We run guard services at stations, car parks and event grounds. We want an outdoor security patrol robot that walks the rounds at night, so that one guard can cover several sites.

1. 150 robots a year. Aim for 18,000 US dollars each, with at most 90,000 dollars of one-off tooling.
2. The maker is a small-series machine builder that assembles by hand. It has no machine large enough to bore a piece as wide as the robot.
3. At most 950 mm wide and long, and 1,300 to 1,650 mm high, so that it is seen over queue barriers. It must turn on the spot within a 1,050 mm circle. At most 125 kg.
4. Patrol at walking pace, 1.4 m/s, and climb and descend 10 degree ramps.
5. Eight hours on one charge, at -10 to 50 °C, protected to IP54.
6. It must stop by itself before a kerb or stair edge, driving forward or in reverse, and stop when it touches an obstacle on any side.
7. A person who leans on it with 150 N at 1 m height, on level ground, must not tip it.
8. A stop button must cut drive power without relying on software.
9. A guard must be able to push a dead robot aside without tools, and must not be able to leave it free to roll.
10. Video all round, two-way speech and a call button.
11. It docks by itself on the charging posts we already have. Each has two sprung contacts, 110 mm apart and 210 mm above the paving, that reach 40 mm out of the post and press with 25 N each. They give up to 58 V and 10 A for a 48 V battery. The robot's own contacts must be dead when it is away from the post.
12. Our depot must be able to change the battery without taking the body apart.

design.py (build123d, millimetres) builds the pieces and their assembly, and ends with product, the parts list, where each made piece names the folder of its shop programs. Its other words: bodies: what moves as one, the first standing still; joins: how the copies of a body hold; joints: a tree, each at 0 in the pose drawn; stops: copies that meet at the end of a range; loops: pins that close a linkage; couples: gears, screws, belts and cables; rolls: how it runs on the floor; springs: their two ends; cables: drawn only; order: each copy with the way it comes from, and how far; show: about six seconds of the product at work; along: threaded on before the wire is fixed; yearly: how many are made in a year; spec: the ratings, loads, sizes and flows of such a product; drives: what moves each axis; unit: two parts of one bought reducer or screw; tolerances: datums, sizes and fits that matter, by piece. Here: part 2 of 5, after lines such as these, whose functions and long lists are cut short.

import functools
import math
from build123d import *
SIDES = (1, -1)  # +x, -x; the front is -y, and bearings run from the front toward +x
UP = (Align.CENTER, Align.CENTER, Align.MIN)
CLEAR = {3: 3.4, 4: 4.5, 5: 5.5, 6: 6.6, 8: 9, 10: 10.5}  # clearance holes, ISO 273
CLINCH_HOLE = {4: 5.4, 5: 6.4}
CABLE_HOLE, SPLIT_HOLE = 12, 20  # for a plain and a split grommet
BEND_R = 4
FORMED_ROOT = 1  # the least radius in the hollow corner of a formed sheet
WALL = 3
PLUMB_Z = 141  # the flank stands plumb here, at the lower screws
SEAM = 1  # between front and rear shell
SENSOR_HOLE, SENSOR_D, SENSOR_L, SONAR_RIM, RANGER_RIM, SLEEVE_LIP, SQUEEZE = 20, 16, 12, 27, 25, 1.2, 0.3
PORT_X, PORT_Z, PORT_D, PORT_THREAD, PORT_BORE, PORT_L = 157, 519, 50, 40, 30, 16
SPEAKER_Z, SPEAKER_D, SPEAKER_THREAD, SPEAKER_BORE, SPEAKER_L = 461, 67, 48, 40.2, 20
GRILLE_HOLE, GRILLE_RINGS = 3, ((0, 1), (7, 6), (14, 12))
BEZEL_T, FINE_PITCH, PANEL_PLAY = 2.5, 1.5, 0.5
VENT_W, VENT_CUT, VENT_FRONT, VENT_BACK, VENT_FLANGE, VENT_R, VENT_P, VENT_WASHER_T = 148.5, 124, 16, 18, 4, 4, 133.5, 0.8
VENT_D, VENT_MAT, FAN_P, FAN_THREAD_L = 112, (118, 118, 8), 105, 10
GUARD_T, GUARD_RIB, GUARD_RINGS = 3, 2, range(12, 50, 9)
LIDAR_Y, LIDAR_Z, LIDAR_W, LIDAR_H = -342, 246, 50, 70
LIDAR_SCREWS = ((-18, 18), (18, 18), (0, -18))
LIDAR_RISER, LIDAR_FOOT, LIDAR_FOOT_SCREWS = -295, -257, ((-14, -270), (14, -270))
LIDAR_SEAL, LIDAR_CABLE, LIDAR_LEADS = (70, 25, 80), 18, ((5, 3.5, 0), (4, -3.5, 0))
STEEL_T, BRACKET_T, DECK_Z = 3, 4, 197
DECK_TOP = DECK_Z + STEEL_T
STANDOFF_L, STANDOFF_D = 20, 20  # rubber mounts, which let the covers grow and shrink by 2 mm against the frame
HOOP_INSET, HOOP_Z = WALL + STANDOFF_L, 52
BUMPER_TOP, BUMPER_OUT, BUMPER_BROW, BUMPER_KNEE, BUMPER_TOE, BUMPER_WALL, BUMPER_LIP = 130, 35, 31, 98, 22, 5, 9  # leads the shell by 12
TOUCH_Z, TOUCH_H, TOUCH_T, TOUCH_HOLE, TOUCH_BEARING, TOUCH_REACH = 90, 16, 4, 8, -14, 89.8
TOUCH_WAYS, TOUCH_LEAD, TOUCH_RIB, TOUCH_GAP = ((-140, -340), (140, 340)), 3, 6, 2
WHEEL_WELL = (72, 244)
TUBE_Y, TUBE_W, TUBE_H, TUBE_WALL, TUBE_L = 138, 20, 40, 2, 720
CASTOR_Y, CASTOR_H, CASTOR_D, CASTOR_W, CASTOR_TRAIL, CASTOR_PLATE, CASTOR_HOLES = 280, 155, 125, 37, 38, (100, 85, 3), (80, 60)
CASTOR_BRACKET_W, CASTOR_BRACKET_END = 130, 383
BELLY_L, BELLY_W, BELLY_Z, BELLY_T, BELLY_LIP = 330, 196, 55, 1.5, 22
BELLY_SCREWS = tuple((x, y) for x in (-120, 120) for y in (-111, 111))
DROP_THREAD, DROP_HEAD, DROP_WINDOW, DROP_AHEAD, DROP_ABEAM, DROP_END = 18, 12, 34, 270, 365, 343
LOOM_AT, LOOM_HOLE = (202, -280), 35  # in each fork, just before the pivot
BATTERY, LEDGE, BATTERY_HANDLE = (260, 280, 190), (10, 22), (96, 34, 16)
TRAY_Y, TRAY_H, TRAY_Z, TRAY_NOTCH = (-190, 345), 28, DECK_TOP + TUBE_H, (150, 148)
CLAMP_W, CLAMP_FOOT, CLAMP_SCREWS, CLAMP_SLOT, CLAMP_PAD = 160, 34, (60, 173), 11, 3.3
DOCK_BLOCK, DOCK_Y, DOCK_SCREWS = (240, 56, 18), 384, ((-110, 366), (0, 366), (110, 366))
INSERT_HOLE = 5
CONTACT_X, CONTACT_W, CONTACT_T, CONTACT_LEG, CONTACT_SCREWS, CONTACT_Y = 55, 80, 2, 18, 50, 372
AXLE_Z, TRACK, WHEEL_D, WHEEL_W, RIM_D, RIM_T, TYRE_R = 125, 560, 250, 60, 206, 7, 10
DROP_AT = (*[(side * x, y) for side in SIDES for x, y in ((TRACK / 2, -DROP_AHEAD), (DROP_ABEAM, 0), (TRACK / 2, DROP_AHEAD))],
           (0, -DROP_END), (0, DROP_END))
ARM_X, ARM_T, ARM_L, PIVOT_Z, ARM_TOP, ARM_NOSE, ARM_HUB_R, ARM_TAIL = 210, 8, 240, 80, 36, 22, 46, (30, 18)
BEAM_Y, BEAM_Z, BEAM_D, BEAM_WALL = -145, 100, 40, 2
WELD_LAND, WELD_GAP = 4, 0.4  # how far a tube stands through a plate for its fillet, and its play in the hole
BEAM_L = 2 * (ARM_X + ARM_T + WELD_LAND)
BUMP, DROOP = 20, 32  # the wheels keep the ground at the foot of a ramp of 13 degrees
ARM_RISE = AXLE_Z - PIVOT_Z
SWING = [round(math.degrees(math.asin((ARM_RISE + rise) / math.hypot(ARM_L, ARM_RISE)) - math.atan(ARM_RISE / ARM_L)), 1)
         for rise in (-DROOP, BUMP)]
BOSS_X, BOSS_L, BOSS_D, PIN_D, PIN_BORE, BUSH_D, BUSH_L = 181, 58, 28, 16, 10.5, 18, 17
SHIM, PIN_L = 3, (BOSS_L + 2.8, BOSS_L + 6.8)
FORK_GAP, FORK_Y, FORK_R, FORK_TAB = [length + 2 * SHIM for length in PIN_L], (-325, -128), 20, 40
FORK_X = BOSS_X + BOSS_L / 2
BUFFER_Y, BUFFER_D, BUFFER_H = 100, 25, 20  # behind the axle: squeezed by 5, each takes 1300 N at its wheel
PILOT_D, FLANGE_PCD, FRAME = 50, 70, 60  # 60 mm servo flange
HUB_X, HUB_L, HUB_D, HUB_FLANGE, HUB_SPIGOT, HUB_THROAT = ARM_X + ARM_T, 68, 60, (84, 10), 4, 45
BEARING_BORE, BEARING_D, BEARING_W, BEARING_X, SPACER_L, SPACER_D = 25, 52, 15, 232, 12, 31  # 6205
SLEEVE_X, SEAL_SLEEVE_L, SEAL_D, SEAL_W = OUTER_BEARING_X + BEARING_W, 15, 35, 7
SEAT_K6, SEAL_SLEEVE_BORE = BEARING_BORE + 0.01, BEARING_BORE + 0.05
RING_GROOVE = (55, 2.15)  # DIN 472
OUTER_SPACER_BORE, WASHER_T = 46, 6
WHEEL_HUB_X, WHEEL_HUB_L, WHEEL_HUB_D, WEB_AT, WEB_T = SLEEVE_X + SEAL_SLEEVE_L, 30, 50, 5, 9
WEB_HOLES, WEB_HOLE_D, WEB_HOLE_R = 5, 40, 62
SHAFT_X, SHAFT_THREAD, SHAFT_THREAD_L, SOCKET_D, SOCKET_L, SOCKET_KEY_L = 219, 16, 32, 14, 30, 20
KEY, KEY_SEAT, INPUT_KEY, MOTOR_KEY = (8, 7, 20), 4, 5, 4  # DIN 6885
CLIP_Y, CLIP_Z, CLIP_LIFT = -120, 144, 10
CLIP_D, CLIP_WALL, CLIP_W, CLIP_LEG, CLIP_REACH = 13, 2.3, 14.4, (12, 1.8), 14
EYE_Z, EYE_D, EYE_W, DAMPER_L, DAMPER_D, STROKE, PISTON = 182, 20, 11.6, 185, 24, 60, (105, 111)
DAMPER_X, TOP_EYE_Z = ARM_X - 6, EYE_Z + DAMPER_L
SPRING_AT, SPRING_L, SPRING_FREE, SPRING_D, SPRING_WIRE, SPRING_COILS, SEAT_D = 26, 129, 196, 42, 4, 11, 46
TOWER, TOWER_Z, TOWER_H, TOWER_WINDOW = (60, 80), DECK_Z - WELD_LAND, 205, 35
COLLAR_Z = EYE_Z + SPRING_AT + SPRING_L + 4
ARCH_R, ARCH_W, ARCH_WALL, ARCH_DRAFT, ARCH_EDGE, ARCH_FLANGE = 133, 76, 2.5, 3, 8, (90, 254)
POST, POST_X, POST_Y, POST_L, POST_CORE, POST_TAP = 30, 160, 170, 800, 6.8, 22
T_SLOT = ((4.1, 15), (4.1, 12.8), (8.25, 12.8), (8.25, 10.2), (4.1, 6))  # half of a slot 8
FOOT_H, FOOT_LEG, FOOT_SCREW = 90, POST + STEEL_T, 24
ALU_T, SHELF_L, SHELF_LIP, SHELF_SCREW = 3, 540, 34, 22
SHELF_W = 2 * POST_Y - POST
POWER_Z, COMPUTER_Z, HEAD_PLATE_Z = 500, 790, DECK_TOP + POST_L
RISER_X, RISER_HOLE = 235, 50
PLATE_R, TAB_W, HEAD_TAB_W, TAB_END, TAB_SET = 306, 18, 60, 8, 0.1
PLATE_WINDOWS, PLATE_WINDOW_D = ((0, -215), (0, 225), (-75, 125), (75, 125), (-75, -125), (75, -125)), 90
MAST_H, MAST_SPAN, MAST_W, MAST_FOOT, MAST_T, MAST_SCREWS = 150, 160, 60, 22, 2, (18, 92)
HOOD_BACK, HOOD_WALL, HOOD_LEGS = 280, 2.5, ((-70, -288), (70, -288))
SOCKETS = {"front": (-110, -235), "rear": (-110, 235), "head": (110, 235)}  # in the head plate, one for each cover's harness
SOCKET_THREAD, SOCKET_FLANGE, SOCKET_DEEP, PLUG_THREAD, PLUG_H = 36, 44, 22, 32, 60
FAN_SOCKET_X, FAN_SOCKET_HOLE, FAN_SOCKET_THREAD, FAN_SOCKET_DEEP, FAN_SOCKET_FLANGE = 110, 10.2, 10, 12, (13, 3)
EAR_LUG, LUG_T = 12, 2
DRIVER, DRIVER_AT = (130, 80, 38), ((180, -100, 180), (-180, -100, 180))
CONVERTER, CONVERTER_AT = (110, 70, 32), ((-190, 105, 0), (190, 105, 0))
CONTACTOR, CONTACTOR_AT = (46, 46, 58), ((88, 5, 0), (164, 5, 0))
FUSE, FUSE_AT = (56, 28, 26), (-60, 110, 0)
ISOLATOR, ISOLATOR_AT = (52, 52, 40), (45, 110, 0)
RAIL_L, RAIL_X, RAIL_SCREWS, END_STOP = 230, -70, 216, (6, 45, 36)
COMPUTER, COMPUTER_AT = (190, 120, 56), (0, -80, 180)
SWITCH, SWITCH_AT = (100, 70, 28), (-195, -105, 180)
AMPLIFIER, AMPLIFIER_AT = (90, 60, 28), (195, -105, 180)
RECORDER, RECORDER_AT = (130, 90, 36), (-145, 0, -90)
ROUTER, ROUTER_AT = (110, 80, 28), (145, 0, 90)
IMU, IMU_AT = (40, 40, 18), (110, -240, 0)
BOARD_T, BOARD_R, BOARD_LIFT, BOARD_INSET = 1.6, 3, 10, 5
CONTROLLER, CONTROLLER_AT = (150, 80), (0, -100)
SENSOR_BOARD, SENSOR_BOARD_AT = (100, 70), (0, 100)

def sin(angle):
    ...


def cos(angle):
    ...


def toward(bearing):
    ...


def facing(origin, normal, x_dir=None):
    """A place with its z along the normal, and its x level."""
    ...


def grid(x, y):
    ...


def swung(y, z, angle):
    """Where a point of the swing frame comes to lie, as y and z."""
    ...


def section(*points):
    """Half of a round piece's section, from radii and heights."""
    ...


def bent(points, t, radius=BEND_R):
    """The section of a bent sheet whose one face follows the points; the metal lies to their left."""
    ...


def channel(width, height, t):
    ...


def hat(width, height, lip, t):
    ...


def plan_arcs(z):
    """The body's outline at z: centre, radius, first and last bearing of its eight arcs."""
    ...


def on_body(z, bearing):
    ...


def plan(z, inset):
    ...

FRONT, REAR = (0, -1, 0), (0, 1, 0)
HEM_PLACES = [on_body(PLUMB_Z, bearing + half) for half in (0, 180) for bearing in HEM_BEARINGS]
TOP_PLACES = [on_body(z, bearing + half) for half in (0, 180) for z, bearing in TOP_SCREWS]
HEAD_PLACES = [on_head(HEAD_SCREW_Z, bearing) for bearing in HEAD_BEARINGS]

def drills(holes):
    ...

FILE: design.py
def bezel_profile(rim, thread, length):
    """The outside of a bezel, from its back to its face; the thread ends in a relief."""
    r = thread / 2
    return [(r - 1, -length), (r, 1 - length), (r, -3), (r - 1.1, -3), (r - 1.1, 0), (rim / 2, 0), (rim / 2, BEZEL_T - 1),
            (rim / 2 - 1, BEZEL_T)]


def make_port_bezel():
    with BuildPart() as bezel:
        revolve(section((PORT_BORE / 2, -PORT_L), *bezel_profile(PORT_D, PORT_THREAD, PORT_L), (PORT_BORE / 2, BEZEL_T)), Axis.Z)
    return bezel.part


GRILLE = [(radius * cos(360 * k / count), radius * sin(360 * k / count)) for radius, count in GRILLE_RINGS for k in range(count)]


def speaker_blank():
    with BuildPart() as bezel:
        revolve(section((0, 0), (SPEAKER_BORE / 2, 0), (SPEAKER_BORE / 2, -SPEAKER_L), *bezel_profile(SPEAKER_D, SPEAKER_THREAD, SPEAKER_L),
                        (0, BEZEL_T)), Axis.Z)
    return bezel.part


def make_speaker_bezel():
    with BuildPart() as bezel:
        add(speaker_blank())
        with Locations(*GRILLE):
            Hole(GRILLE_HOLE / 2)
    return bezel.part




def round_the_front(points, reach=90):
    """A section, as distance out from the hoop and height, run round the front half of the base."""
    lengths = []
    for centre, radius, a, b in [plan_arcs(PLUMB_Z)[k] for k in (-2, -1, 0, 1, 2)]:
        a, b = [min(max((angle + 180) % 360 - 180, -reach), reach) for angle in (a, b)]
        start = Plane(centre + toward(a) * (radius - HOOP_INSET), toward(a), toward(a - 90))
        lengths.append(Solid.revolve(start * points.face(), b - a, Axis(centre, (0, 0, 1))))
    return lengths


def upright(out, z0, z1):
    with BuildSketch() as strip:
        Polygon((0, z0), (out, z0), (out, z1), (0, z1), align=None)
    return strip.sketch


def hoop_outline(out=0):
    """All that lies inside the hoop's face, or so far out from it, up to the deck."""
    return Solid.extrude(Pos(0, 0, -PLUMB_Z) * Face(plan(PLUMB_Z, HOOP_INSET - out)), (0, 0, DECK_Z))


def bumper_section(wall=0, lip=0):
    """Its outside, or its hollow; drawn on inward, past the hoop."""
    inward, out, low, top = -5 - wall, BUMPER_OUT - wall, HOOP_Z + lip, BUMPER_TOP - lip
    with BuildSketch() as profile:
        with BuildLine():
            side = Polyline((BUMPER_TOE, low), (inward, low), (inward, top), (BUMPER_BROW - wall, top), (out, BUMPER_KNEE))
            TangentArc(side @ 1, side @ 0, tangent=(0, -1))
        make_face()
    return profile.sketch


def make_bumper():
    """Its belly meets an obstacle first, and a rib behind it presses the touch strip."""
    middle = TOUCH_Z + TOUCH_H / 2
    with BuildPart() as rib:
        add(round_the_front(upright(BUMPER_OUT - 2, middle - TOUCH_RIB / 2, middle + TOUCH_RIB / 2), reach=95))
        add(hoop_outline(TOUCH_T + TOUCH_GAP), mode=Mode.SUBTRACT)
    with BuildPart() as bumper:
        add(round_the_front(bumper_section() - bumper_section(BUMPER_WALL, BUMPER_LIP), reach=95))
        add(hoop_outline(), mode=Mode.SUBTRACT)
        add(rib.part)
        split(bisect_by=Plane.XZ.offset(SEAM / 2))
    return bumper.part


HOOP_PLACES = [place * Pos(0, 0, -HOOP_INSET) for place in HEM_PLACES[:5]]
TOUCH_PLACE = Pos(0, 0, TOUCH_Z + TOUCH_H / 2 - PLUMB_Z) * on_body(PLUMB_Z, TOUCH_BEARING) * Pos(0, 0, -HOOP_INSET)


def make_hoop():
    with BuildPart() as hoop:
        add(round_the_front(upright(-STEEL_T, HOOP_Z, DECK_Z)))
        add(drills([*[(place, CLEAR[5]) for place in HOOP_PLACES], (TOUCH_PLACE, TOUCH_HOLE)]), mode=Mode.SUBTRACT)
    return hoop.part


def lugs(size, at):
    """The two screw holes of a case that stands at x, y, turned."""
    x, y, turn = at
    return [(x + side * (size[0] + EAR_LUG) / 2 * cos(turn), y + side * (size[0] + EAR_LUG) / 2 * sin(turn)) for side in SIDES]


POSTS = grid(2 * POST_X, 2 * POST_Y)
CASTOR_BOLTS = [(x, y + end * CASTOR_Y) for end in (-1, 1) for y, x in grid(*CASTOR_HOLES)]
BUFFERS = [(side * (ARM_X + ARM_T / 2), BUFFER_Y) for side in SIDES]
CHEEK_X = [side * FORK_X + x for side, gap in zip(SIDES, FORK_GAP) for x in (gap / 2, -gap / 2 - BRACKET_T)]
BASE_LUGS = lugs(IMU, IMU_AT)


def make_base_deck():
    with BuildPart() as deck:
        with BuildSketch():
            add(Pos(0, 0, -PLUMB_Z) * Face(plan(PLUMB_Z, HOOP_INSET)))
            with Locations(*[(side * (TRACK / 2 + 1), 0) for side in SIDES]):
                RectangleRounded(*WHEEL_WELL, 12, mode=Mode.SUBTRACT)
            with Locations(*[(side * DAMPER_X, 0) for side in SIDES]):
                RectangleRounded(*[size + WELD_GAP for size in TOWER], 2 * STEEL_T, mode=Mode.SUBTRACT)
            with Locations(*[(x + BRACKET_T / 2, -ARM_L) for x in CHEEK_X]):  # for the cheeks' tabs
                Rectangle(BRACKET_T + WELD_GAP / 2, FORK_TAB + WELD_GAP / 2, mode=Mode.SUBTRACT)
        extrude(amount=STEEL_T)
        for d, spots in ((CLEAR[8], POSTS), (LOOM_HOLE, [(side * LOOM_AT[0], LOOM_AT[1]) for side in SIDES]),
                         (DROP_THREAD + PANEL_PLAY, DROP_AT),
                         (CABLE_HOLE, TOUCH_WAYS), (CLEAR[6], BUFFERS), (CLEAR[5], BELLY_SCREWS + LIDAR_FOOT_SCREWS + DOCK_SCREWS),
                         (CLINCH_HOLE[4], BASE_LUGS)):
            with Locations(*spots):
                Hole(d / 2)
    return deck.part


def make_cross_tube():
    with BuildPart() as tube:
        with BuildSketch(Plane.YZ):
            RectangleRounded(TUBE_W, TUBE_H, 2 * TUBE_WALL)
            RectangleRounded(TUBE_W - 2 * TUBE_WALL, TUBE_H - 2 * TUBE_WALL, TUBE_WALL, mode=Mode.SUBTRACT)
        extrude(amount=TUBE_L / 2, both=True)
    return tube.part


def make_castor_bracket():
    """A channel from under the cross tube to the hoop; the castor's axis is its origin."""
    start = TUBE_Y - TUBE_W / 2
    with BuildPart() as bracket:
        extrude(Plane.XZ.offset(CASTOR_Y - start) * channel(CASTOR_BRACKET_W, DECK_Z - CASTOR_H, BRACKET_T),
                amount=CASTOR_BRACKET_END - start, dir=REAR)
        with Locations(*grid(*CASTOR_HOLES[::-1])):
            Hole(CLEAR[8] / 2)
        with Locations((0, DROP_END - CASTOR_Y)):  # a drop sensor looks through it, and its nut goes in through it
            Hole(DROP_WINDOW / 2)
    return bracket.part


def make_pivot_cheek():
    """The pin is its origin; its top edge is welded to the deck, from the cross tube to near the hoop, and a tab places it."""
    drop, (fore, aft), tab = DECK_Z - PIVOT_Z, [y + ARM_L for y in FORK_Y], FORK_TAB / 2
    with BuildPart() as cheek:
        with BuildSketch() as outline:
            Polygon((aft, drop), (tab, drop), (tab, drop + STEEL_T), (-tab, drop + STEEL_T), (-tab, drop), (fore, drop), (fore, drop - 12),
                    (2 - FORK_R, -FORK_R), (FORK_R - 2, -FORK_R), (aft, drop - 12), align=None)
            fillet(outline.vertices().group_by(Axis.Y)[0], 14)
        extrude(amount=BRACKET_T)
        Hole(CLEAR[10] / 2)
    return cheek.part


def make_damper_tower():
    """A tube that stands through the deck, is welded all round from below, and keeps spray out of the body."""
    with BuildPart() as tower:
        with BuildSketch():
            RectangleRounded(*TOWER, 2 * STEEL_T)
            offset(amount=-STEEL_T, mode=Mode.SUBTRACT)
        extrude(amount=TOWER_H)
        with Locations(facing((0, 0, TOP_EYE_Z - TOWER_Z), (1, 0, 0))):
            Cylinder(CLEAR[10] / 2, 2 * TOWER[0], mode=Mode.SUBTRACT)
        with Locations(facing((0, 0, COLLAR_Z - TOWER_Z), REAR)):  # a tommy bar sets the spring's preload through it
            Cylinder(TOWER_WINDOW / 2, TOWER[1], align=UP, mode=Mode.SUBTRACT)
    return tower.part


def arch_plug(grow):
    """The room that a wheel needs above the deck at full bump, grown all round."""
    with BuildPart() as plug:
        with BuildSketch(Plane.XY.offset(-10)):
            Rectangle(ARCH_W + 2 * grow + 20 * sin(ARCH_DRAFT), 4 * ARCH_R)
        extrude(amount=ARCH_R, taper=ARCH_DRAFT)
        with Locations(facing((0, 0, AXLE_Z + BUMP - DECK_TOP), (1, 0, 0), (0, 0, -1))):
            Cylinder(ARCH_R + grow, 2 * ARCH_W, mode=Mode.INTERSECT)
        fillet(plug.edges().filter_by(GeomType.LINE, reverse=True), ARCH_EDGE + grow)
        split(bisect_by=Plane.XY)
    return plug.part


def make_wheel_arch():
    with BuildPart() as arch:
        Box(*ARCH_FLANGE, ARCH_WALL, align=UP)
        add(arch_plug(ARCH_WALL))
        fillet(arch.edges(Select.NEW).group_by(Axis.Z)[-1], FORMED_ROOT)
        add(arch_plug(0), mode=Mode.SUBTRACT)
    return arch.part


FOOT_HOLES = [facing((STEEL_T + POST / 2, FOOT_SCREW, STEEL_T), (0, 0, -1), (1, 0, 0)),
              facing((STEEL_T, -FOOT_SCREW, STEEL_T + POST / 2), (-1, 0, 0), (0, 0, 1))]


def make_post_foot():
    """An upright angle that takes a post's two outer faces; y runs along the post."""
    with BuildPart() as foot:
        extrude(Plane.XZ * bent([(0, FOOT_LEG), (0, 0), (FOOT_LEG, 0)], STEEL_T, STEEL_T), amount=FOOT_H / 2, both=True)
        with Locations(*FOOT_HOLES):
            Cylinder(CLEAR[6] / 2, 3 * STEEL_T, mode=Mode.SUBTRACT)
    return foot.part


def make_battery_tray():
    """It runs on to the hatch, so that the battery slides out on it; a drop sensor lifts out through its notch."""
    with BuildPart() as tray:
        extrude(Plane.XZ.offset(-TRAY_Y[0]) * channel(BATTERY[0] + 2 * (BEND_R + STEEL_T), TRAY_H, STEEL_T), amount=TRAY_Y[1] - TRAY_Y[0],
                dir=REAR)
        with BuildSketch():
            with Locations((0, TRAY_Y[1])):
                RectangleRounded(TRAY_NOTCH[0], 2 * TRAY_NOTCH[1], 6)
        extrude(amount=STEEL_T, mode=Mode.SUBTRACT)
        with Locations(*grid(2 * CLAMP_SCREWS[0], 2 * CLAMP_SCREWS[1])):
            Hole(CLEAR[6] / 2)
    return tray.part


def make_battery_clamp():
    """Its lip presses a pad onto the battery's ledge, and its slots set it to the battery's end, y = 0."""
    step, lip = LEDGE[0] + BEND_R, LEDGE[1] + CLAMP_PAD
    with BuildPart() as clamp:
        extrude(Plane.YZ * bent([(0.3, lip), (step, lip), (step, 0), (step + CLAMP_FOOT, 0)], STEEL_T, STEEL_T),
                amount=CLAMP_W / 2, both=True)
        with BuildSketch():
            with Locations(*[(side * CLAMP_SCREWS[0], CLAMP_SCREWS[1] - BATTERY[1] / 2) for side in SIDES]):
                SlotOverall(CLAMP_SLOT, CLEAR[6], rotation=90)
        extrude(amount=STEEL_T, mode=Mode.SUBTRACT)
    return clamp.part


def make_belly_cover():
    with BuildPart() as cover:
        extrude(Plane.YZ * hat(BELLY_W, DECK_Z - BELLY_Z, BELLY_LIP, BELLY_T), amount=BELLY_L / 2, both=True)
        with Locations(*BELLY_SCREWS):
            Hole(CLEAR[5] / 2)
        with Locations((0, 0, 0)):  # drain
            Cylinder(5, 3 * BELLY_T, mode=Mode.SUBTRACT)
    return cover.part


def make_lidar_bracket():
    shelf = LIDAR_Z - DECK_TOP - ALU_T
    with BuildPart() as bracket:
        extrude(Plane.YZ * bent([(LIDAR_Y - LIDAR_W / 2 - LIDAR_RISER, shelf), (0, shelf), (0, 0), (LIDAR_FOOT - LIDAR_RISER, 0)], ALU_T),
                amount=LIDAR_W / 2, both=True)
        with Locations(*[(x, y - LIDAR_RISER) for x, y in LIDAR_FOOT_SCREWS]):
            Hole(CLEAR[5] / 2)
        with Locations(*[(x, y + LIDAR_Y - LIDAR_RISER) for x, y in LIDAR_SCREWS]):
            Hole(CLEAR[3] / 2)
    return bracket.part


SHIELD_AT = Vector(0, LIDAR_RISER + ALU_T, DECK_TOP + ALU_T)
SHIELD_CABLE = facing((0, 0, LIDAR_Z + LIDAR_CABLE - SHIELD_AT.Z), REAR)


def make_lidar_shield():
    """Stands in the bracket's corner, and presses a foam pad over the window in the slot liner."""
    with BuildPart() as shield:
        extrude(Plane.YZ * bent([(0, LIDAR_Z + LIDAR_SEAL[2] - SHIELD_AT.Z), (0, 0), (LIDAR_FOOT - SHIELD_AT.Y, 0)], ALU_T),
                amount=LIDAR_SEAL[0] / 2, both=True)
        with Locations(*[(x, y - SHIELD_AT.Y) for x, y in LIDAR_FOOT_SCREWS]):
            Hole(CLEAR[5] / 2)
        with Locations(SHIELD_CABLE):
            Hole(SPLIT_HOLE / 2)
    return shield.part


CONTACT_HOLES = [(side * CONTACT_X + end * CONTACT_SCREWS / 2, CONTACT_Y) for side in SIDES for end in SIDES]


def make_charging_block():
    with BuildPart() as block:
        Box(*DOCK_BLOCK, align=UP)
        with Locations(*[(x, y - DOCK_Y) for x, y in DOCK_SCREWS]):
            Hole(CLEAR[5] / 2)
        with Locations(*[(x, y - DOCK_Y) for x, y in CONTACT_HOLES]):
            Hole(INSERT_HOLE / 2)
    return block.part


def make_charging_strip():
    nose = DOCK_Y + DOCK_BLOCK[1] / 2 + CONTACT_T - CONTACT_Y
    with BuildPart() as strip:
        extrude(Plane.YZ * bent([(-10, 0), (nose, 0), (nose, CONTACT_T - CONTACT_LEG)], CONTACT_T, CONTACT_T),
                amount=CONTACT_W / 2, both=True)
        with GridLocations(CONTACT_SCREWS, 0, 2, 1):
            Hole(CLEAR[4] / 2)
    return strip.part


# The wheel drive
FLANGE_BOLTS = grid(FLANGE_PCD / math.sqrt(2), FLANGE_PCD / math.sqrt(2))

def make_arm_plate():
    """The axle is its origin, x runs aft and y up; the top of its tail meets the buffer squarely."""
    eye, nose, (pad, deep) = EYE_Z - AXLE_Z, -ARM_L - ARM_NOSE, ARM_TAIL
    end, start = [swung(BUFFER_Y + way * pad / 2, DECK_Z - BUFFER_H, -SWING[1]) - Vector(0, AXLE_Z) for way in SIDES]
    with BuildPart() as arm:
        with BuildSketch() as outline:
            Polygon((nose, ARM_NOSE - ARM_RISE), (nose, -ARM_NOSE - ARM_RISE), (ARM_HUB_R, -ARM_HUB_R), (end.X, end.Y - deep), (end.X, end.Y),
                    (start.X, start.Y), (ARM_HUB_R, ARM_TOP), (22, ARM_TOP), (9, eye + 13), (-9, eye + 13), (-22, ARM_TOP),
                    (-ARM_HUB_R, ARM_TOP), align=None)
            fillet([v for v in outline.vertices() if v.Y < -ARM_NOSE], ARM_NOSE - 2)
            fillet([v for v in outline.vertices() if v.Y > 0], 6)
        extrude(amount=ARM_T)
        for d, spots in ((PILOT_D, [(0, 0)]), (CLEAR[5], FLANGE_BOLTS), (BOSS_D + WELD_GAP, [(-ARM_L, -ARM_RISE)]),
                         (BEAM_D + WELD_GAP, [(BEAM_Y, BEAM_Z - AXLE_Z)]), (8, [(0, eye)]),
                         (5, [(CLIP_Y, CLIP_Z - CLIP_REACH - AXLE_Z)])):
            with Locations(*spots):
                Hole(d / 2)
    return arm.part


def bush_like(bore, outside, length, edge=0.5):
    with BuildPart() as bush:
        with BuildSketch():
            Circle(outside / 2)
            Circle(bore / 2, mode=Mode.SUBTRACT)
        extrude(amount=length)
        if edge:
            chamfer(bush.edges().filter_by(GeomType.CIRCLE), edge)
    return bush.part


def make_swing_beam():
    return bush_like(BEAM_D - 2 * BEAM_WALL, BEAM_D, BEAM_L, 0)


def make_pivot_boss():
    return bush_like(BUSH_D, BOSS_D, BOSS_L)


def make_bearing_spacer():
    return bush_like(BEARING_BORE + 0.2, SPACER_D, SPACER_L)


def make_outer_spacer():
    return bush_like(OUTER_SPACER_BORE, BEARING_D - 0.1, SPACER_L - 0.05)


def make_seal_sleeve():
    """Its outer end leads the seal's lip on at 27 degrees, to DIN 3760."""
    bore, r = SEAL_SLEEVE_BORE / 2, SEAL_D / 2
    with BuildPart() as sleeve:
        revolve(section((bore + 0.5, 0), (r - 0.5, 0), (r, 0.5), (r, SEAL_SLEEVE_L - 3), (r - 1.5, SEAL_SLEEVE_L),
                        (bore + 0.5, SEAL_SLEEVE_L), (bore, SEAL_SLEEVE_L - 0.5), (bore, 0.5)), Axis.Z)
    return sleeve.part


def make_pivot_pin():
    """Hollow: a bolt clamps it between the cheeks, whose holes need no reaming."""
    return bush_like(PIN_BORE, PIN_D - 0.04, PIN_L[0])


def make_long_pivot_pin():
    return bush_like(PIN_BORE, PIN_D - 0.04, PIN_L[1])


HUB_SEAT, HUB_GROOVE, SPIGOT_R = BEARING_X - HUB_X, SLEEVE_X - HUB_X, PILOT_D / 2 - 0.02


def make_hub_housing():
    bore, (flange, thick), (groove, wide) = BEARING_D / 2, HUB_FLANGE, RING_GROOVE
    with BuildPart() as hub:
        revolve(section((HUB_THROAT / 2, -HUB_SPIGOT), (SPIGOT_R - 0.5, -HUB_SPIGOT), (SPIGOT_R, 0.5 - HUB_SPIGOT), (SPIGOT_R, 0),
                        (flange / 2 - 0.5, 0), (flange / 2, 0.5), (flange / 2, thick - 0.5), (flange / 2 - 0.5, thick),
                        (HUB_D / 2, thick), (HUB_D / 2, HUB_L - 0.5), (HUB_D / 2 - 0.5, HUB_L), (bore + 0.5, HUB_L), (bore, HUB_L - 1.2),
                        (bore, HUB_GROOVE + wide), (groove / 2, HUB_GROOVE + wide), (groove / 2, HUB_GROOVE), (bore, HUB_GROOVE),
                        (bore, HUB_SEAT), (HUB_THROAT / 2, HUB_SEAT)), Axis.Z)
        with Locations(*FLANGE_BOLTS):
            Hole(CLEAR[5] / 2)
    return hub.part


SHAFT_COLLAR, SHAFT_SHOULDER = BEARING_X - SHAFT_X, WHEEL_HUB_X + WHEEL_HUB_L - 5 - SHAFT_X
SHAFT_L, KEY_AT = SHAFT_SHOULDER + SHAFT_THREAD_L, SHAFT_SHOULDER - KEY[2] / 2 - 3
SHAFT_RELIEF, SOCKET_KEYWAY, KEYWAY_RELIEF = (13, 4), SOCKET_D / 2 + 2.3, (19, 2.5)


def make_wheel_shaft():
    r, thread, (relief, wide) = SEAT_K6 / 2, SHAFT_THREAD / 2, SHAFT_RELIEF
    with BuildPart() as shaft:
        revolve(section((0, SOCKET_L), (SOCKET_D / 2, SOCKET_L), (SOCKET_D / 2, 0.5), (SOCKET_D / 2 + 0.5, 0), (SPACER_D / 2 - 0.5, 0),
                        (SPACER_D / 2, 0.5), (SPACER_D / 2, SHAFT_COLLAR), (r, SHAFT_COLLAR),
                        (r, SHAFT_SHOULDER - 1), (r - 1, SHAFT_SHOULDER), (relief / 2, SHAFT_SHOULDER), (relief / 2, SHAFT_SHOULDER + wide),
                        (thread, SHAFT_SHOULDER + wide),
                        (thread, SHAFT_L - 1.5), (thread - 1.5, SHAFT_L), (0, SHAFT_L)), Axis.Z)
        Box(SOCKET_KEYWAY, INPUT_KEY, SOCKET_KEY_L, align=(Align.MIN, Align.CENTER, Align.MIN), mode=Mode.SUBTRACT)
        with Locations((0, 0, SOCKET_KEY_L)):  # the slotting tool runs out here
            Cylinder(KEYWAY_RELIEF[0] / 2, KEYWAY_RELIEF[1], align=UP, mode=Mode.SUBTRACT)
        with BuildSketch(Plane((BEARING_BORE / 2 - KEY_SEAT, 0, KEY_AT), (0, 0, 1), (1, 0, 0))):
            SlotOverall(KEY[2], KEY[0])
        extrude(amount=r, mode=Mode.SUBTRACT)
    return shaft.part


RIM_FROM = TRACK / 2 - WHEEL_W / 2 - WHEEL_HUB_X
WHEEL_BORE, WHEEL_KEYWAY, CAST_DRAFT, CAST_R = BEARING_BORE + 0.04, BEARING_BORE / 2 + 3.3, 2, 4


def wheel_section(stock=0):
    """Hub, web and rim as cast, with so much stock on the faces that are turned."""
    lean, hub, rim = sin(CAST_DRAFT), WHEEL_HUB_D / 2, RIM_D / 2 - RIM_T
    low, high, near, far = WEB_AT, WEB_AT + WEB_T, RIM_FROM - stock, RIM_FROM + WHEEL_W + stock
    top, outside = WHEEL_HUB_L + stock, RIM_D / 2 + stock
    with BuildSketch(Plane.XZ) as half:
        Polygon((0, -stock), (hub - (low + stock) * lean, -stock), (hub, low), (rim - 2, low), (rim - 2 + (low - near) * lean, near),
                (outside, near), *[(outside + (low - near) * lean, low)] * bool(stock), (outside, far),
                (rim - 2 + (far - high) * lean, far), (rim - 2, high), (hub, high), (hub - (top - high) * lean, top), (0, top), align=None)
        fillet([v for v in half.vertices() if min(abs(v.Y - low), abs(v.Y - high)) < 1e-6 and v.X < outside], CAST_R)
    return half.sketch


def make_wheel_centre():
    with BuildPart() as wheel:
        revolve(wheel_section(), Axis.Z)
        Hole(WHEEL_BORE / 2)
        chamfer([e for e in wheel.edges().filter_by(GeomType.CIRCLE) if abs(e.radius - WHEEL_BORE / 2) < 1e-6], 0.5)
        Box(WHEEL_KEYWAY, KEY[0], 4 * WHEEL_W, align=(Align.MIN, Align.CENTER, Align.CENTER), mode=Mode.SUBTRACT)
        with PolarLocations(WEB_HOLE_R, WEB_HOLES):
            Hole(WEB_HOLE_D / 2)
    return wheel.part


def make_tyre():
    with BuildPart() as tyre:
        add(bush_like(RIM_D, WHEEL_D, WHEEL_W, 0))
        fillet(tyre.edges().filter_by(GeomType.CIRCLE).group_by(SortBy.RADIUS)[-1], TYRE_R)
    return tyre.part


def make_spring():
    return bush_like(SPRING_D - 2 * SPRING_WIRE, SPRING_D, SPRING_L, 0)


# The upper frame


def post_section():
    with BuildSketch() as profile:
        RectangleRounded(POST, POST, 3.2)
        with PolarLocations(0, 4):
            Polygon(*T_SLOT[::-1], *[(-x, y) for x, y in T_SLOT], align=None, mode=Mode.SUBTRACT)
        Circle(POST_CORE / 2, mode=Mode.SUBTRACT)
    return profile.sketch


def make_post():
    with BuildPart() as post:
        extrude(post_section(), amount=POST_L)
        with Locations((0, 0, POST_TAP / 2), (0, 0, POST_L - POST_TAP / 2)):
            Cylinder(4, POST_TAP, mode=Mode.SUBTRACT)
    return post.part


def board_holes(size, at):
    return [(at[0] + x, at[1] + y) for x, y in grid(size[0] - 2 * BOARD_INSET, size[1] - 2 * BOARD_INSET)]


RISERS = [(side * RISER_X, 0) for side in SIDES]
POWER_CASES = [*[(DRIVER, at) for at in DRIVER_AT], *[(CONVERTER, at) for at in CONVERTER_AT], *[(CONTACTOR, at) for at in CONTACTOR_AT],
               (FUSE, FUSE_AT), (ISOLATOR, ISOLATOR_AT)]
POWER_LUGS = [spot for case in POWER_CASES for spot in lugs(*case)]
COMPUTER_LUGS = [spot for case in ((COMPUTER, COMPUTER_AT), (SWITCH, SWITCH_AT), (AMPLIFIER, AMPLIFIER_AT)) for spot in lugs(*case)]
HEAD_LUGS = lugs(RECORDER, RECORDER_AT) + lugs(ROUTER, ROUTER_AT)
RAIL_HOLES = [(RAIL_X + side * RAIL_SCREWS / 2, 0) for side in SIDES]
MAST_HOLES = grid(2 * MAST_SCREWS[0], 2 * MAST_SCREWS[1])


def shelf(holes):
    """A deck with two lips turned down, which are screwed to the posts."""
    with BuildPart() as deck:
        extrude(Plane.YZ * bent([(ALU_T - SHELF_W / 2, ALU_T - SHELF_LIP), (ALU_T - SHELF_W / 2, 0), (SHELF_W / 2 - ALU_T, 0),
                                 (SHELF_W / 2 - ALU_T, ALU_T - SHELF_LIP)], ALU_T), amount=SHELF_L / 2, both=True)
        with Locations(*[facing((side * POST_X, 0, ALU_T - SHELF_SCREW), FRONT) for side in SIDES]):
            Cylinder(CLEAR[6] / 2, 2 * SHELF_W, mode=Mode.SUBTRACT)
        for d, spots in ((RISER_HOLE, RISERS), *holes):
            with Locations(*spots):
                Hole(d / 2)
    return deck.part


FAN_SOCKET = facing((FAN_SOCKET_X, SHELF_W / 2, ALU_T - SHELF_SCREW), REAR)


def make_power_deck():
    with BuildPart() as deck:
        add(shelf([(CLINCH_HOLE[4], POWER_LUGS + RAIL_HOLES), (3, board_holes(CONTROLLER, CONTROLLER_AT))]))
        with Locations(FAN_SOCKET):
            Cylinder(FAN_SOCKET_HOLE / 2, 3 * ALU_T, mode=Mode.SUBTRACT)
    return deck.part


def make_computer_deck():
    return shelf([(CLINCH_HOLE[4], COMPUTER_LUGS), (3, board_holes(SENSOR_BOARD, SENSOR_BOARD_AT))])


TAB_PLACES = [place * Pos(0, 0, -WALL - TAB_SET)
              for place in TOP_PLACES] + [place * Pos(0, 0, -WALL - STANDOFF_L - 0.03) for place in HEAD_PLACES]


def make_head_plate():
    """A disc with a bent-up tab behind each screw of the shells and of the head."""
    with BuildPart() as plate:
        Cylinder(PLATE_R, ALU_T, align=UP)
        for k, place in enumerate(Pos(0, 0, -HEAD_PLATE_Z) * tab for tab in TAB_PLACES):
            normal = place.z_axis.direction
            out = Vector(normal.X, normal.Y, 0).normalized()
            reach, high, lean = place.position.dot(out), place.position.Z, math.degrees(math.asin(normal.Z))
            wide, end = (TAB_W, TAB_END) if k < len(TOP_PLACES) else (HEAD_TAB_W, STANDOFF_D / 2 + 1)
            points = [(PLATE_R - 10, 0), (reach + high * sin(lean) / cos(lean), 0), (reach - end * sin(lean), high + end * cos(lean))]
            through = Plane(place.position - out * reach - Vector(0, 0, high), out, out.cross(Vector(0, 0, 1)))
            extrude(through * bent(points, ALU_T), amount=wide / 2, both=True)
            with Locations(place):
                Cylinder(CLINCH_HOLE[5] / 2, 3 * ALU_T, mode=Mode.SUBTRACT)
        for d, spots in ((CLEAR[8], POSTS), (RISER_HOLE, RISERS), (PLATE_WINDOW_D, PLATE_WINDOWS), (CLINCH_HOLE[4], HEAD_LUGS + MAST_HOLES),
                         (CLEAR[3], HOOD_LEGS), (SOCKET_THREAD + PANEL_PLAY, SOCKETS.values())):
            with Locations(*spots):
                Hole(d / 2)
    return plate.part


def make_antenna_mast():
    """Lies on its crown."""
    with BuildPart() as mast:
        extrude(Plane.YZ * hat(MAST_SPAN, MAST_H, MAST_FOOT, MAST_T), amount=MAST_W / 2, both=True)
        with Locations(*MAST_HOLES):
            Hole(CLEAR[4] / 2)
        Hole((12 + PANEL_PLAY) / 2)
    return mast.part


def bare_board(size):
    with BuildPart() as board:
        with BuildSketch():
            RectangleRounded(*size, BOARD_R)
            with Locations(*board_holes(size, (0, 0))):
                Circle(1.6, mode=Mode.SUBTRACT)
        extrude(amount=BOARD_T)
    return board.part


def make_base_controller():
    return bare_board(CONTROLLER)


def make_sensor_board():
    return bare_board(SENSOR_BOARD)


# Units from their data sheets
INTERNAL_CIRCLIP_T = 2  # ring thickness
INTERNAL_CIRCLIP_LUG = 6.7  # height of the lugs, across the ring
INTERNAL_CIRCLIP_B = 4.7  # ring's width opposite the gap
INTERNAL_CIRCLIP_HOLE = 2.5  # plier holes
INTERNAL_CIRCLIP_GROOVE = 55  # groove diameter
INTERNAL_CIRCLIP_GAP = 7.6  # gap between the lugs, fitted


def make_internal_circlip_ring():
    outer = INTERNAL_CIRCLIP_GROOVE / 2  # it presses on the groove's floor
    reach, across = outer - INTERNAL_CIRCLIP_LUG + INTERNAL_CIRCLIP_HOLE, INTERNAL_CIRCLIP_GAP / 2 + INTERNAL_CIRCLIP_HOLE  # a plier hole from the middle of the ring, and of the gap
    turn = math.asin(across / reach)
    with BuildPart() as ring:
        with BuildSketch() as flat:
            Circle(outer + INTERNAL_CIRCLIP_B)
            with Locations((0, -0.2 * INTERNAL_CIRCLIP_B)):
                Circle(outer - 0.8 * INTERNAL_CIRCLIP_B, mode=Mode.SUBTRACT)  # off centre: the ring thins towards its lugs
            with Locations(Location((0, 0, 0), (0, 0, math.degrees(turn)))):
                with Locations((-INTERNAL_CIRCLIP_GAP / 4, -outer)):
                    Rectangle(2 * INTERNAL_CIRCLIP_HOLE + INTERNAL_CIRCLIP_GAP / 2, 2 * INTERNAL_CIRCLIP_LUG)
            mirror(about=Plane.YZ)
            Circle(outer, mode=Mode.INTERSECT)
            Rectangle(INTERNAL_CIRCLIP_GAP, 2 * outer, align=(Align.CENTER, Align.MAX), mode=Mode.SUBTRACT)
            fillet(flat.vertices(), 0.2 * INTERNAL_CIRCLIP_B)
            with Locations(*[(side * across, -reach * math.cos(turn)) for side in (-1, 1)]):
                Circle(INTERNAL_CIRCLIP_HOLE / 2, mode=Mode.SUBTRACT)  # for the pliers
        extrude(amount=INTERNAL_CIRCLIP_T)
    return ring.part


HEXAGON_STANDOFF_MALE_M = 3  # both threads, major diameter
HEXAGON_STANDOFF_MALE_PITCH = 0.5  # thread pitch
HEXAGON_STANDOFF_MALE_L = 10  # length of the hexagon, the height that it gives
HEXAGON_STANDOFF_MALE_STUD = 6  # stud length
HEXAGON_STANDOFF_MALE_AF = 5.5  # width across flats
HEXAGON_STANDOFF_MALE_DEPTH = 6  # female thread depth


def make_hexagon_standoff_male_standoff():
    up, down = (Align.CENTER, Align.CENTER, Align.MIN), (Align.CENTER, Align.CENTER, Align.MAX)
    with BuildPart() as standoff:
        Cylinder(0.59 * HEXAGON_STANDOFF_MALE_AF, HEXAGON_STANDOFF_MALE_L, align=up)
        chamfer(standoff.edges().filter_by(GeomType.CIRCLE), 0.08 * HEXAGON_STANDOFF_MALE_AF)  # turned ends, which cut the hexagon's corners
        with BuildSketch():
            RegularPolygon(HEXAGON_STANDOFF_MALE_AF / 2, 6, major_radius=False, rotation=30)
        extrude(amount=HEXAGON_STANDOFF_MALE_L, mode=Mode.INTERSECT)
        with Locations((0, 0, HEXAGON_STANDOFF_MALE_L)):
            Cylinder(HEXAGON_STANDOFF_MALE_M / 2, HEXAGON_STANDOFF_MALE_DEPTH, align=down, mode=Mode.SUBTRACT)  # female thread, at its major diameter
        Cylinder(HEXAGON_STANDOFF_MALE_M / 2 - 0.65 * HEXAGON_STANDOFF_MALE_PITCH, 1.5 * HEXAGON_STANDOFF_MALE_PITCH, align=down)  # undercut
        with Locations((0, 0, -1.5 * HEXAGON_STANDOFF_MALE_PITCH)):
            Cylinder(HEXAGON_STANDOFF_MALE_M / 2, HEXAGON_STANDOFF_MALE_STUD - 1.5 * HEXAGON_STANDOFF_MALE_PITCH, align=down)  # stud
        chamfer(standoff.edges().group_by(Axis.Z)[0], 0.6 * HEXAGON_STANDOFF_MALE_PITCH)
    return standoff.part


FAN_S = 120  # side of the square frame
FAN_T = 25  # depth of the frame
FAN_HOLE = 4.3  # screw hole
FAN_FL = 4  # thickness of each of the two flanges
FAN_BORE = 115.6  # air duct's inner diameter
FAN_HUB = 42  # rotor hub's diameter
FAN_BLADES = 7  # blades
FAN_ARMS = 4  # struts that hold the motor
FAN_ARM = 3.4  # depth of the struts
FAN_WIRE = 1.5  # lead's outer diameter


def make_fan_frame():
    with BuildPart() as frame:
        with BuildSketch(Plane.XY, Plane.XY.offset(FAN_T - FAN_FL)):
            RectangleRounded(FAN_S, FAN_S, (FAN_S - FAN_P) * 0.42)
        extrude(amount=FAN_FL)
        with Locations((0, 0, FAN_T / 2)):
            Cylinder(FAN_S / 2 - 0.2, FAN_T)
            Cylinder(FAN_BORE / 2, FAN_T, mode=Mode.SUBTRACT)
        with Locations((0, 0, FAN_ARM / 2)):
            Cylinder(FAN_HUB / 2, FAN_ARM)  # motor's base, with the circuit board inside
        reach = (FAN_BORE + 1 - FAN_HUB) / 2 + 1
        for k in range(FAN_ARMS):
            with Locations(Location((0, 0, 0), (0, 0, 360 / FAN_ARMS * k - 90)) * Location((FAN_HUB / 2 - 1 + reach / 2, 0, FAN_ARM / 2))):
                Box(reach, 2 * FAN_WIRE + 1.4, FAN_ARM)
        with Locations(*[(x, y, FAN_T / 2) for x in (-FAN_P / 2, FAN_P / 2) for y in (-FAN_P / 2, FAN_P / 2)]):
            Cylinder(FAN_HOLE, FAN_T)  # ribs, which take the screws' squeeze
            Cylinder(FAN_HOLE / 2, FAN_T, mode=Mode.SUBTRACT)
        with Locations((0, -FAN_HUB / 2 + 1 - FAN_S / 2, FAN_WIRE / 2)):
            Box(2 * FAN_WIRE + 0.1, FAN_S, FAN_WIRE + 0.1, mode=Mode.SUBTRACT)  # the leads' channel, out through the flange
    return frame.part


def make_fan_rotor():
    low, high = FAN_ARM + 0.4, FAN_T - 0.5
    tall, tip = high - low - 0.8, FAN_BORE / 2 - 0.012 * FAN_S - 0.1
    with BuildPart() as blade:
        for r, lean in ((FAN_HUB / 2 - 0.6, 48), (tip + 2, 28)):
            c, s = math.cos(math.radians(lean)), math.sin(math.radians(lean))
            half = tall / s / 2 * 0.94
            with BuildSketch(Plane((r, 0, (low + high) / 2), (0, c, s), (1, 0, 0))):
                with BuildLine():
                    ThreePointArc((-half, 0), (0, half * 0.14 + 0.5 + FAN_S / 150), (half, 0))
                    ThreePointArc((half, 0), (0, half * 0.14), (-half, 0))
                make_face()
        loft()
        with Locations((0, 0, (low + high) / 2)):
            Cylinder(tip, high - low, mode=Mode.INTERSECT)
    with BuildPart() as rotor:
        with Locations((0, 0, (low + high) / 2)):
            Cylinder(FAN_HUB / 2, high - low)
        fillet(rotor.edges().group_by(Axis.Z)[-1], FAN_HUB * 0.04)
        for k in range(FAN_BLADES):
            add(blade.part.rotate(Axis.Z, 360 / FAN_BLADES * k))
    return rotor.part


def make_fan_leads():
    start, end = -FAN_HUB / 2 + 0.9, -FAN_S / 2 - 12  # the first 12 mm of about 300
    with BuildPart() as leads:
        with Locations(*[Location((x, (start + end) / 2, FAN_WIRE / 2), (90, 0, 0)) for x in (-FAN_WIRE / 2, FAN_WIRE / 2)]):
            Cylinder(FAN_WIRE / 2 - 0.02, start - end)
    return leads.part


EMERGENCY_STOP_D = 22  # threaded body in the hole
EMERGENCY_STOP_COLLAR = 29.5  # collar diameter
EMERGENCY_STOP_COLLAR_H = 11  # collar height
EMERGENCY_STOP_HEAD = 40  # mushroom head diameter
EMERGENCY_STOP_HEAD_H = 19  # head height
EMERGENCY_STOP_RISE = 39  # head's top above the panel, without a key
EMERGENCY_STOP_TRAVEL = 5  # travel to the latch
EMERGENCY_STOP_KEY_D = 0  # lock barrel in the head, 0 for twist release
EMERGENCY_STOP_PANEL = 2  # panel thickness that it is drawn for
EMERGENCY_STOP_MAX_PANEL = 5  # thickest panel
EMERGENCY_STOP_NUT = 29  # fixing ring diameter
EMERGENCY_STOP_NUT_H = 6  # fixing ring height
EMERGENCY_STOP_DEEP = 47  # depth behind the panel's front, without solder tabs
EMERGENCY_STOP_BLOCK_W = 10  # width of one contact block
EMERGENCY_STOP_BLOCK_L = 38  # length of the contact blocks
EMERGENCY_STOP_BLOCKS = 2  # contact blocks side by side
EMERGENCY_STOP_SCREW = 5.5  # head of a terminal screw, turned from behind (0: solder tabs)
EMERGENCY_STOP_TERM_W = 0  # solder tab's width (0: screw terminals)
EMERGENCY_STOP_TERM_T = 0  # solder tab's thickness
EMERGENCY_STOP_TERM_L = 0  # solder tab's length


def make_emergency_stop_body():
    with BuildPart() as body:
        Cylinder(EMERGENCY_STOP_COLLAR / 2, EMERGENCY_STOP_COLLAR_H, align=(Align.CENTER, Align.CENTER, Align.MIN))
        fillet(body.edges().group_by(Axis.Z)[-1], 1.2)
        Cylinder(EMERGENCY_STOP_D / 2, EMERGENCY_STOP_MAX_PANEL + EMERGENCY_STOP_NUT_H + 2, rotation=(180, 0, 0),
                 align=(Align.CENTER, Align.CENTER, Align.MIN))
        with Locations((0, 0, EMERGENCY_STOP_COLLAR_H)):
            Cylinder(0.41 * EMERGENCY_STOP_D + 0.15, 2 * EMERGENCY_STOP_TRAVEL + 2, mode=Mode.SUBTRACT)  # the head's stem slides here
    return body.part


def make_emergency_stop_head():
    with BuildPart() as head:
        with Locations((0, 0, EMERGENCY_STOP_RISE - EMERGENCY_STOP_HEAD_H / 2)):
            Cylinder(EMERGENCY_STOP_HEAD / 2, EMERGENCY_STOP_HEAD_H)
        fillet(head.edges().group_by(Axis.Z)[-1], 0.5 * EMERGENCY_STOP_HEAD_H)
        fillet(head.edges().group_by(Axis.Z)[0], 1.5)
        with Locations((0, 0, EMERGENCY_STOP_COLLAR_H - 0.8)):
            Cylinder(0.41 * EMERGENCY_STOP_D, EMERGENCY_STOP_RISE - EMERGENCY_STOP_COLLAR_H - 2,
                     align=(Align.CENTER, Align.CENTER, Align.MIN))
        if EMERGENCY_STOP_KEY_D:
            with Locations((0, 0, EMERGENCY_STOP_RISE - 1)):
                Cylinder(EMERGENCY_STOP_KEY_D / 2, 5, align=(Align.CENTER, Align.CENTER, Align.MIN))
            with Locations((0, 0, EMERGENCY_STOP_RISE + 4)):
                Box(2, 0.55 * EMERGENCY_STOP_KEY_D, 6, mode=Mode.SUBTRACT)  # keyway
        else:
            with BuildSketch(Plane.XY.offset(EMERGENCY_STOP_RISE)):  # arrows that show the way to turn
                for a in (0, 120, 240):
                    SlotArc(CenterArc((0, 0), 0.19 * EMERGENCY_STOP_HEAD, a, 60), 0.035 * EMERGENCY_STOP_HEAD)
                    with Locations(Location((0.19 * EMERGENCY_STOP_HEAD * math.cos(math.radians(a)),
                                             0.19 * EMERGENCY_STOP_HEAD * math.sin(math.radians(a)), 0), (0, 0, a + 30))):
                        RegularPolygon(0.07 * EMERGENCY_STOP_HEAD, 3)
            extrude(amount=-0.7, mode=Mode.SUBTRACT)
    return head.part


def make_emergency_stop_nut():
    with BuildPart() as nut:
        with Locations((0, 0, -EMERGENCY_STOP_PANEL - EMERGENCY_STOP_NUT_H / 2)):
            Cylinder(EMERGENCY_STOP_NUT / 2, EMERGENCY_STOP_NUT_H)
            with PolarLocations(EMERGENCY_STOP_NUT / 2, 12):
                Cylinder(0.05 * EMERGENCY_STOP_NUT, EMERGENCY_STOP_NUT_H, mode=Mode.SUBTRACT)
            Cylinder(EMERGENCY_STOP_D / 2, EMERGENCY_STOP_NUT_H, mode=Mode.SUBTRACT)
    return nut.part


def make_emergency_stop_contacts():
    top = -EMERGENCY_STOP_MAX_PANEL - EMERGENCY_STOP_NUT_H - 2
    with BuildPart() as contacts:
        with Locations((0, 0, top - 3)):
            Box(EMERGENCY_STOP_COLLAR, EMERGENCY_STOP_COLLAR, 6)  # coupling on the body's end
        fillet(contacts.edges().filter_by(Axis.Z), 2)
        with Locations((0, 0, (top - 6 - EMERGENCY_STOP_DEEP) / 2)):
            with GridLocations(EMERGENCY_STOP_BLOCK_W, 0, EMERGENCY_STOP_BLOCKS, 1):
                Box(EMERGENCY_STOP_BLOCK_W - 0.3, EMERGENCY_STOP_BLOCK_L, EMERGENCY_STOP_DEEP + top - 6)
        if EMERGENCY_STOP_SCREW:
            with GridLocations(EMERGENCY_STOP_BLOCK_W, EMERGENCY_STOP_BLOCK_L, EMERGENCY_STOP_BLOCKS, 2):
                with Locations((0, 0, 8 - EMERGENCY_STOP_DEEP)):
                    Box(4.5, 12, 4.5, mode=Mode.SUBTRACT)  # the wire goes in at the block's end
            with GridLocations(EMERGENCY_STOP_BLOCK_W, EMERGENCY_STOP_BLOCK_L - 10, EMERGENCY_STOP_BLOCKS, 2):
                with Locations((0, 0, -EMERGENCY_STOP_DEEP)):
                    Cylinder(EMERGENCY_STOP_SCREW / 2 + 0.5, 6, mode=Mode.SUBTRACT)
                with Locations((0, 0, 2.2 - EMERGENCY_STOP_DEEP)):
                    Cylinder(EMERGENCY_STOP_SCREW / 2, 2.4)  # terminal screw, sunk
                with Locations((0, 0, 1 - EMERGENCY_STOP_DEEP)):
                    Box(EMERGENCY_STOP_SCREW, 1, 1.6, mode=Mode.SUBTRACT)
        else:
            with Locations((0, 0, -EMERGENCY_STOP_DEEP - EMERGENCY_STOP_TERM_L / 2)):
                with GridLocations(EMERGENCY_STOP_BLOCK_W, EMERGENCY_STOP_BLOCK_L - 1.6 * EMERGENCY_STOP_TERM_W, EMERGENCY_STOP_BLOCKS, 2):
                    Box(EMERGENCY_STOP_TERM_W, EMERGENCY_STOP_TERM_T, EMERGENCY_STOP_TERM_L)
    return contacts.part


PANEL_PUSH_BUTTON_BARREL = 19  # barrel thread, major diameter
PANEL_PUSH_BUTTON_HEAD = 22  # head diameter
PANEL_PUSH_BUTTON_HEAD_H = 2  # head height
PANEL_PUSH_BUTTON_BUTTON = 14.5  # button diameter
PANEL_PUSH_BUTTON_RAISE = 0.3  # how far the button stands above the head
PANEL_PUSH_BUTTON_TRAVEL = 2.5  # button travel
PANEL_PUSH_BUTTON_THREAD_L = 16  # threaded length behind the panel's front
PANEL_PUSH_BUTTON_DEPTH = 30  # depth behind the panel's front, without the tabs
PANEL_PUSH_BUTTON_TABS = [[-4.75, 0], [0, 0], [4.75, 0]]  # tabs' places, x and y
PANEL_PUSH_BUTTON_TAB_L = 7  # tab length
PANEL_PUSH_BUTTON_NUT = 22  # nut across flats
PANEL_PUSH_BUTTON_PANEL = 2  # panel thickness for which the nut is drawn
PANEL_PUSH_BUTTON_RING = []  # diameter of the light ring, on lit sizes


def make_panel_push_button_body():
    with BuildPart() as body:
        with Locations((0, 0, PANEL_PUSH_BUTTON_HEAD_H / 2)):
            Cylinder(PANEL_PUSH_BUTTON_HEAD / 2, PANEL_PUSH_BUTTON_HEAD_H)
        chamfer(body.edges().sort_by(Axis.Z)[-1], 0.8)
        with Locations((0, 0, -PANEL_PUSH_BUTTON_THREAD_L / 2)):
            Cylinder(PANEL_PUSH_BUTTON_BARREL / 2, PANEL_PUSH_BUTTON_THREAD_L)
        with Locations((0, 0, -PANEL_PUSH_BUTTON_DEPTH / 2)):
            Cylinder(PANEL_PUSH_BUTTON_BARREL / 2 - 1, PANEL_PUSH_BUTTON_DEPTH)  # plastic switch block
        with Locations(*[(x, y, -PANEL_PUSH_BUTTON_DEPTH - PANEL_PUSH_BUTTON_TAB_L / 2) for x, y in PANEL_PUSH_BUTTON_TABS]):
            Box(0.5, 2.2 if PANEL_PUSH_BUTTON_BARREL < 14 else 2.8, PANEL_PUSH_BUTTON_TAB_L)
        with Locations(*[Location((x, y, -PANEL_PUSH_BUTTON_DEPTH - PANEL_PUSH_BUTTON_TAB_L + 2), (0, 90, 0))
                         for x, y in PANEL_PUSH_BUTTON_TABS]):
            Cylinder(0.6, 1, mode=Mode.SUBTRACT)
        for ring in PANEL_PUSH_BUTTON_RING:  # light ring round the button
            with Locations((0, 0, PANEL_PUSH_BUTTON_HEAD_H)):
                Cylinder(ring / 2, 0.5, mode=Mode.SUBTRACT)
        with Locations((0, 0, PANEL_PUSH_BUTTON_HEAD_H - 2.6 - PANEL_PUSH_BUTTON_TRAVEL)):
            Cylinder(PANEL_PUSH_BUTTON_BUTTON / 2 + 0.1, 9, align=(Align.CENTER, Align.CENTER, Align.MIN), mode=Mode.SUBTRACT)
    return body.part


def make_panel_push_button_button():
    with BuildPart() as button:
        with Locations((0, 0, PANEL_PUSH_BUTTON_HEAD_H - 2.5)):
            Cylinder(PANEL_PUSH_BUTTON_BUTTON / 2, 2.5 + PANEL_PUSH_BUTTON_RAISE, align=(Align.CENTER, Align.CENTER, Align.MIN))
        fillet(button.edges().sort_by(Axis.Z)[-1], 0.25)
    return button.part


def make_panel_push_button_nut():
    with BuildPart() as nut:
        with BuildSketch(Plane.XY.offset(-PANEL_PUSH_BUTTON_PANEL)):
            RegularPolygon(PANEL_PUSH_BUTTON_NUT / 2, 6, major_radius=False)
            Circle(PANEL_PUSH_BUTTON_BARREL / 2 + 0.04, mode=Mode.SUBTRACT)
        extrude(amount=-3)
    return nut.part


# Bought parts, to their outside sizes; cases, terminals and plugs are plain blocks
WELD_NUT = {5: (8, 5, 15.5), 6: (10, 6, 18.5)}  # across flats, height, flange
BUFFER_STUD = 10


def turned(*points):
    with BuildPart() as part:
        revolve(section(*points), Axis.Z)
    return part.part


def screw(d, length, head, high, socket, domed=False):
    crown = [(head / 2, 0.3 * high), (0.38 * head, 0.75 * high),
             (0.24 * head, high)] if domed else [(head / 2, 0.9 * high), (0.45 * head, high)]
    with BuildPart() as part:
        revolve(section((0, -length), (0.4 * d, -length), (d / 2, 0.1 * d - length), (d / 2, 0), (head / 2, 0), *crown, (0, high)), Axis.Z)
        with BuildSketch(Plane.XY.offset(high)):
            RegularPolygon(socket / 2, 6, major_radius=False)
        extrude(amount=-0.55 * high, mode=Mode.SUBTRACT)
    return part.part


def cap_screw(d, length):
    return screw(d, length, {5: 8.5, 8: 13, 10: 16}[d], d, {5: 4, 8: 6, 10: 8}[d])


def button_screw(d, length):
    return screw(d, length, {3: 5.7, 4: 7.6, 5: 9.5, 6: 10.5}[d], 0.55 * d, {3: 2, 4: 2.5, 5: 3, 6: 4}[d], domed=True)


def nut(d, flats, high, collar=0):
    with BuildPart() as part:
        with BuildSketch():
            RegularPolygon(flats / 2, 6, major_radius=False)
        extrude(amount=high)
        if collar:
            Cylinder(0.46 * flats, high + collar, align=UP)
        Hole(d / 2)
    return part.part


def make_shell_standoff():
    return turned((0, -8), (2.5, -8), (2.5, 0), (STANDOFF_D / 2, 0), (STANDOFF_D / 2, STANDOFF_L), (2.5, STANDOFF_L), (2.5, STANDOFF_L - 7),
                  (0, STANDOFF_L - 7))


def make_slot_nut():
    with BuildPart() as part:
        with BuildSketch(Plane.XZ):
            half = [(3.9, -0.5), (3.9, -2.2), (7.9, -2.2), (7.9, -4.6), (5.5, -7)]
            Polygon(*half[::-1], *[(-x, z) for x, z in half], align=None)
        extrude(amount=10, both=True)
        Hole(3)
        with Locations((0, 7, -7)):  # the sprung ball that keeps it where it is put
            Sphere(2)
    return part.part

def make_key():
    with BuildPart() as key:
        with BuildSketch():
            SlotOverall(KEY[2], KEY[0])
        extrude(amount=KEY[1])
    return key.part


def grommet(hole, bore):
    r, lip = hole / 2, hole / 2 + (3 if hole > 20 else 1)
    return turned((bore / 2, -2), (lip, -2), (lip, 0), (r, 0), (r, STEEL_T), (r + 3, STEEL_T), (r + 3, STEEL_T + 2),
                  (bore / 2, STEEL_T + 2))


def split_grommet(hole, leads):
    """It grips each lead, and so takes its pull."""
    with BuildPart() as part:
        add(grommet(hole, 0))
        for d, x, y in leads:
            with Locations((x, y)):
                Hole(d / 2)
    return part.part


def make_lead_bush():
    bore, r = TOUCH_LEAD / 2, (TOUCH_HOLE + 2 * SQUEEZE) / 2
    return turned((bore, -STEEL_T), (r, -STEEL_T), (r, 0), (r + 2, 0), (r + 2, 2), (bore, 2))


def weld_nut(d):  # DIN 977
    flats, high, flange = WELD_NUT[d]
    with BuildPart() as part:
        add(nut(d, flats, high))
        Cylinder(flange / 2, 1, align=UP)
        Hole(d / 2)
    return part.part


def clinch_nut(d):
    shank, body = CLINCH_HOLE[d] / 2, {4: 7.9, 5: 8.7}[d] / 2
    return turned((d / 2, -0.9), (shank, -0.9), (shank, 0), (body, 0), (body, 2), (d / 2, 2))


def make_brass_insert():  # its knurl isn't drawn
    return turned((2, -8), (INSERT_HOLE / 2, -8), (INSERT_HOLE / 2, 0), (2, 0))


def make_weld_bolt():
    return turned((0, -20), (3.2, -20), (4, -19.2), (4, 0), (9, 0), (9, 2.2), (0, 2.2))


def make_loom_clip():
    """Band and rubber lining as one; its screw is the origin, and the leads run along x."""
    wide, thick = CLIP_LEG
    with BuildPart() as clip:
        with BuildSketch():
            Circle(wide / 2)
            Rectangle(wide, CLIP_REACH, align=(Align.CENTER, Align.MIN))
        extrude(amount=thick)
        Hole(CLEAR[5] / 2)
        with BuildSketch(Plane.YZ):
            with Locations((CLIP_REACH, CLIP_D / 2 + CLIP_WALL)):
                Circle(CLIP_D / 2 + CLIP_WALL)
                Circle(CLIP_D / 2, mode=Mode.SUBTRACT)
        extrude(amount=CLIP_W / 2, both=True)
    return clip.part


def make_fan_guard():
    with BuildPart() as guard:
        with BuildSketch():
            RectangleRounded(FAN_S, FAN_S, VENT_R)
        extrude(amount=GUARD_T)
        with BuildSketch():
            Circle(VENT_D / 2)
            for r in GUARD_RINGS[::-1]:
                Circle(r + GUARD_RIB / 2, mode=Mode.SUBTRACT)
                Circle(r - GUARD_RIB / 2)
            for turn in (45, -45):
                Rectangle(FAN_S, GUARD_RIB, rotation=turn, mode=Mode.SUBTRACT)
            with Locations(*grid(FAN_P, FAN_P)):
                Circle(CLEAR[4] / 2)
        extrude(amount=GUARD_T, mode=Mode.SUBTRACT)
    return guard.part


def make_clamp_pad():
    """Drawn as squeezed, from 5 mm."""
    with BuildPart() as pad:
        Box(CLAMP_W, LEDGE[0] - 1, CLAMP_PAD, align=UP)
    return pad.part
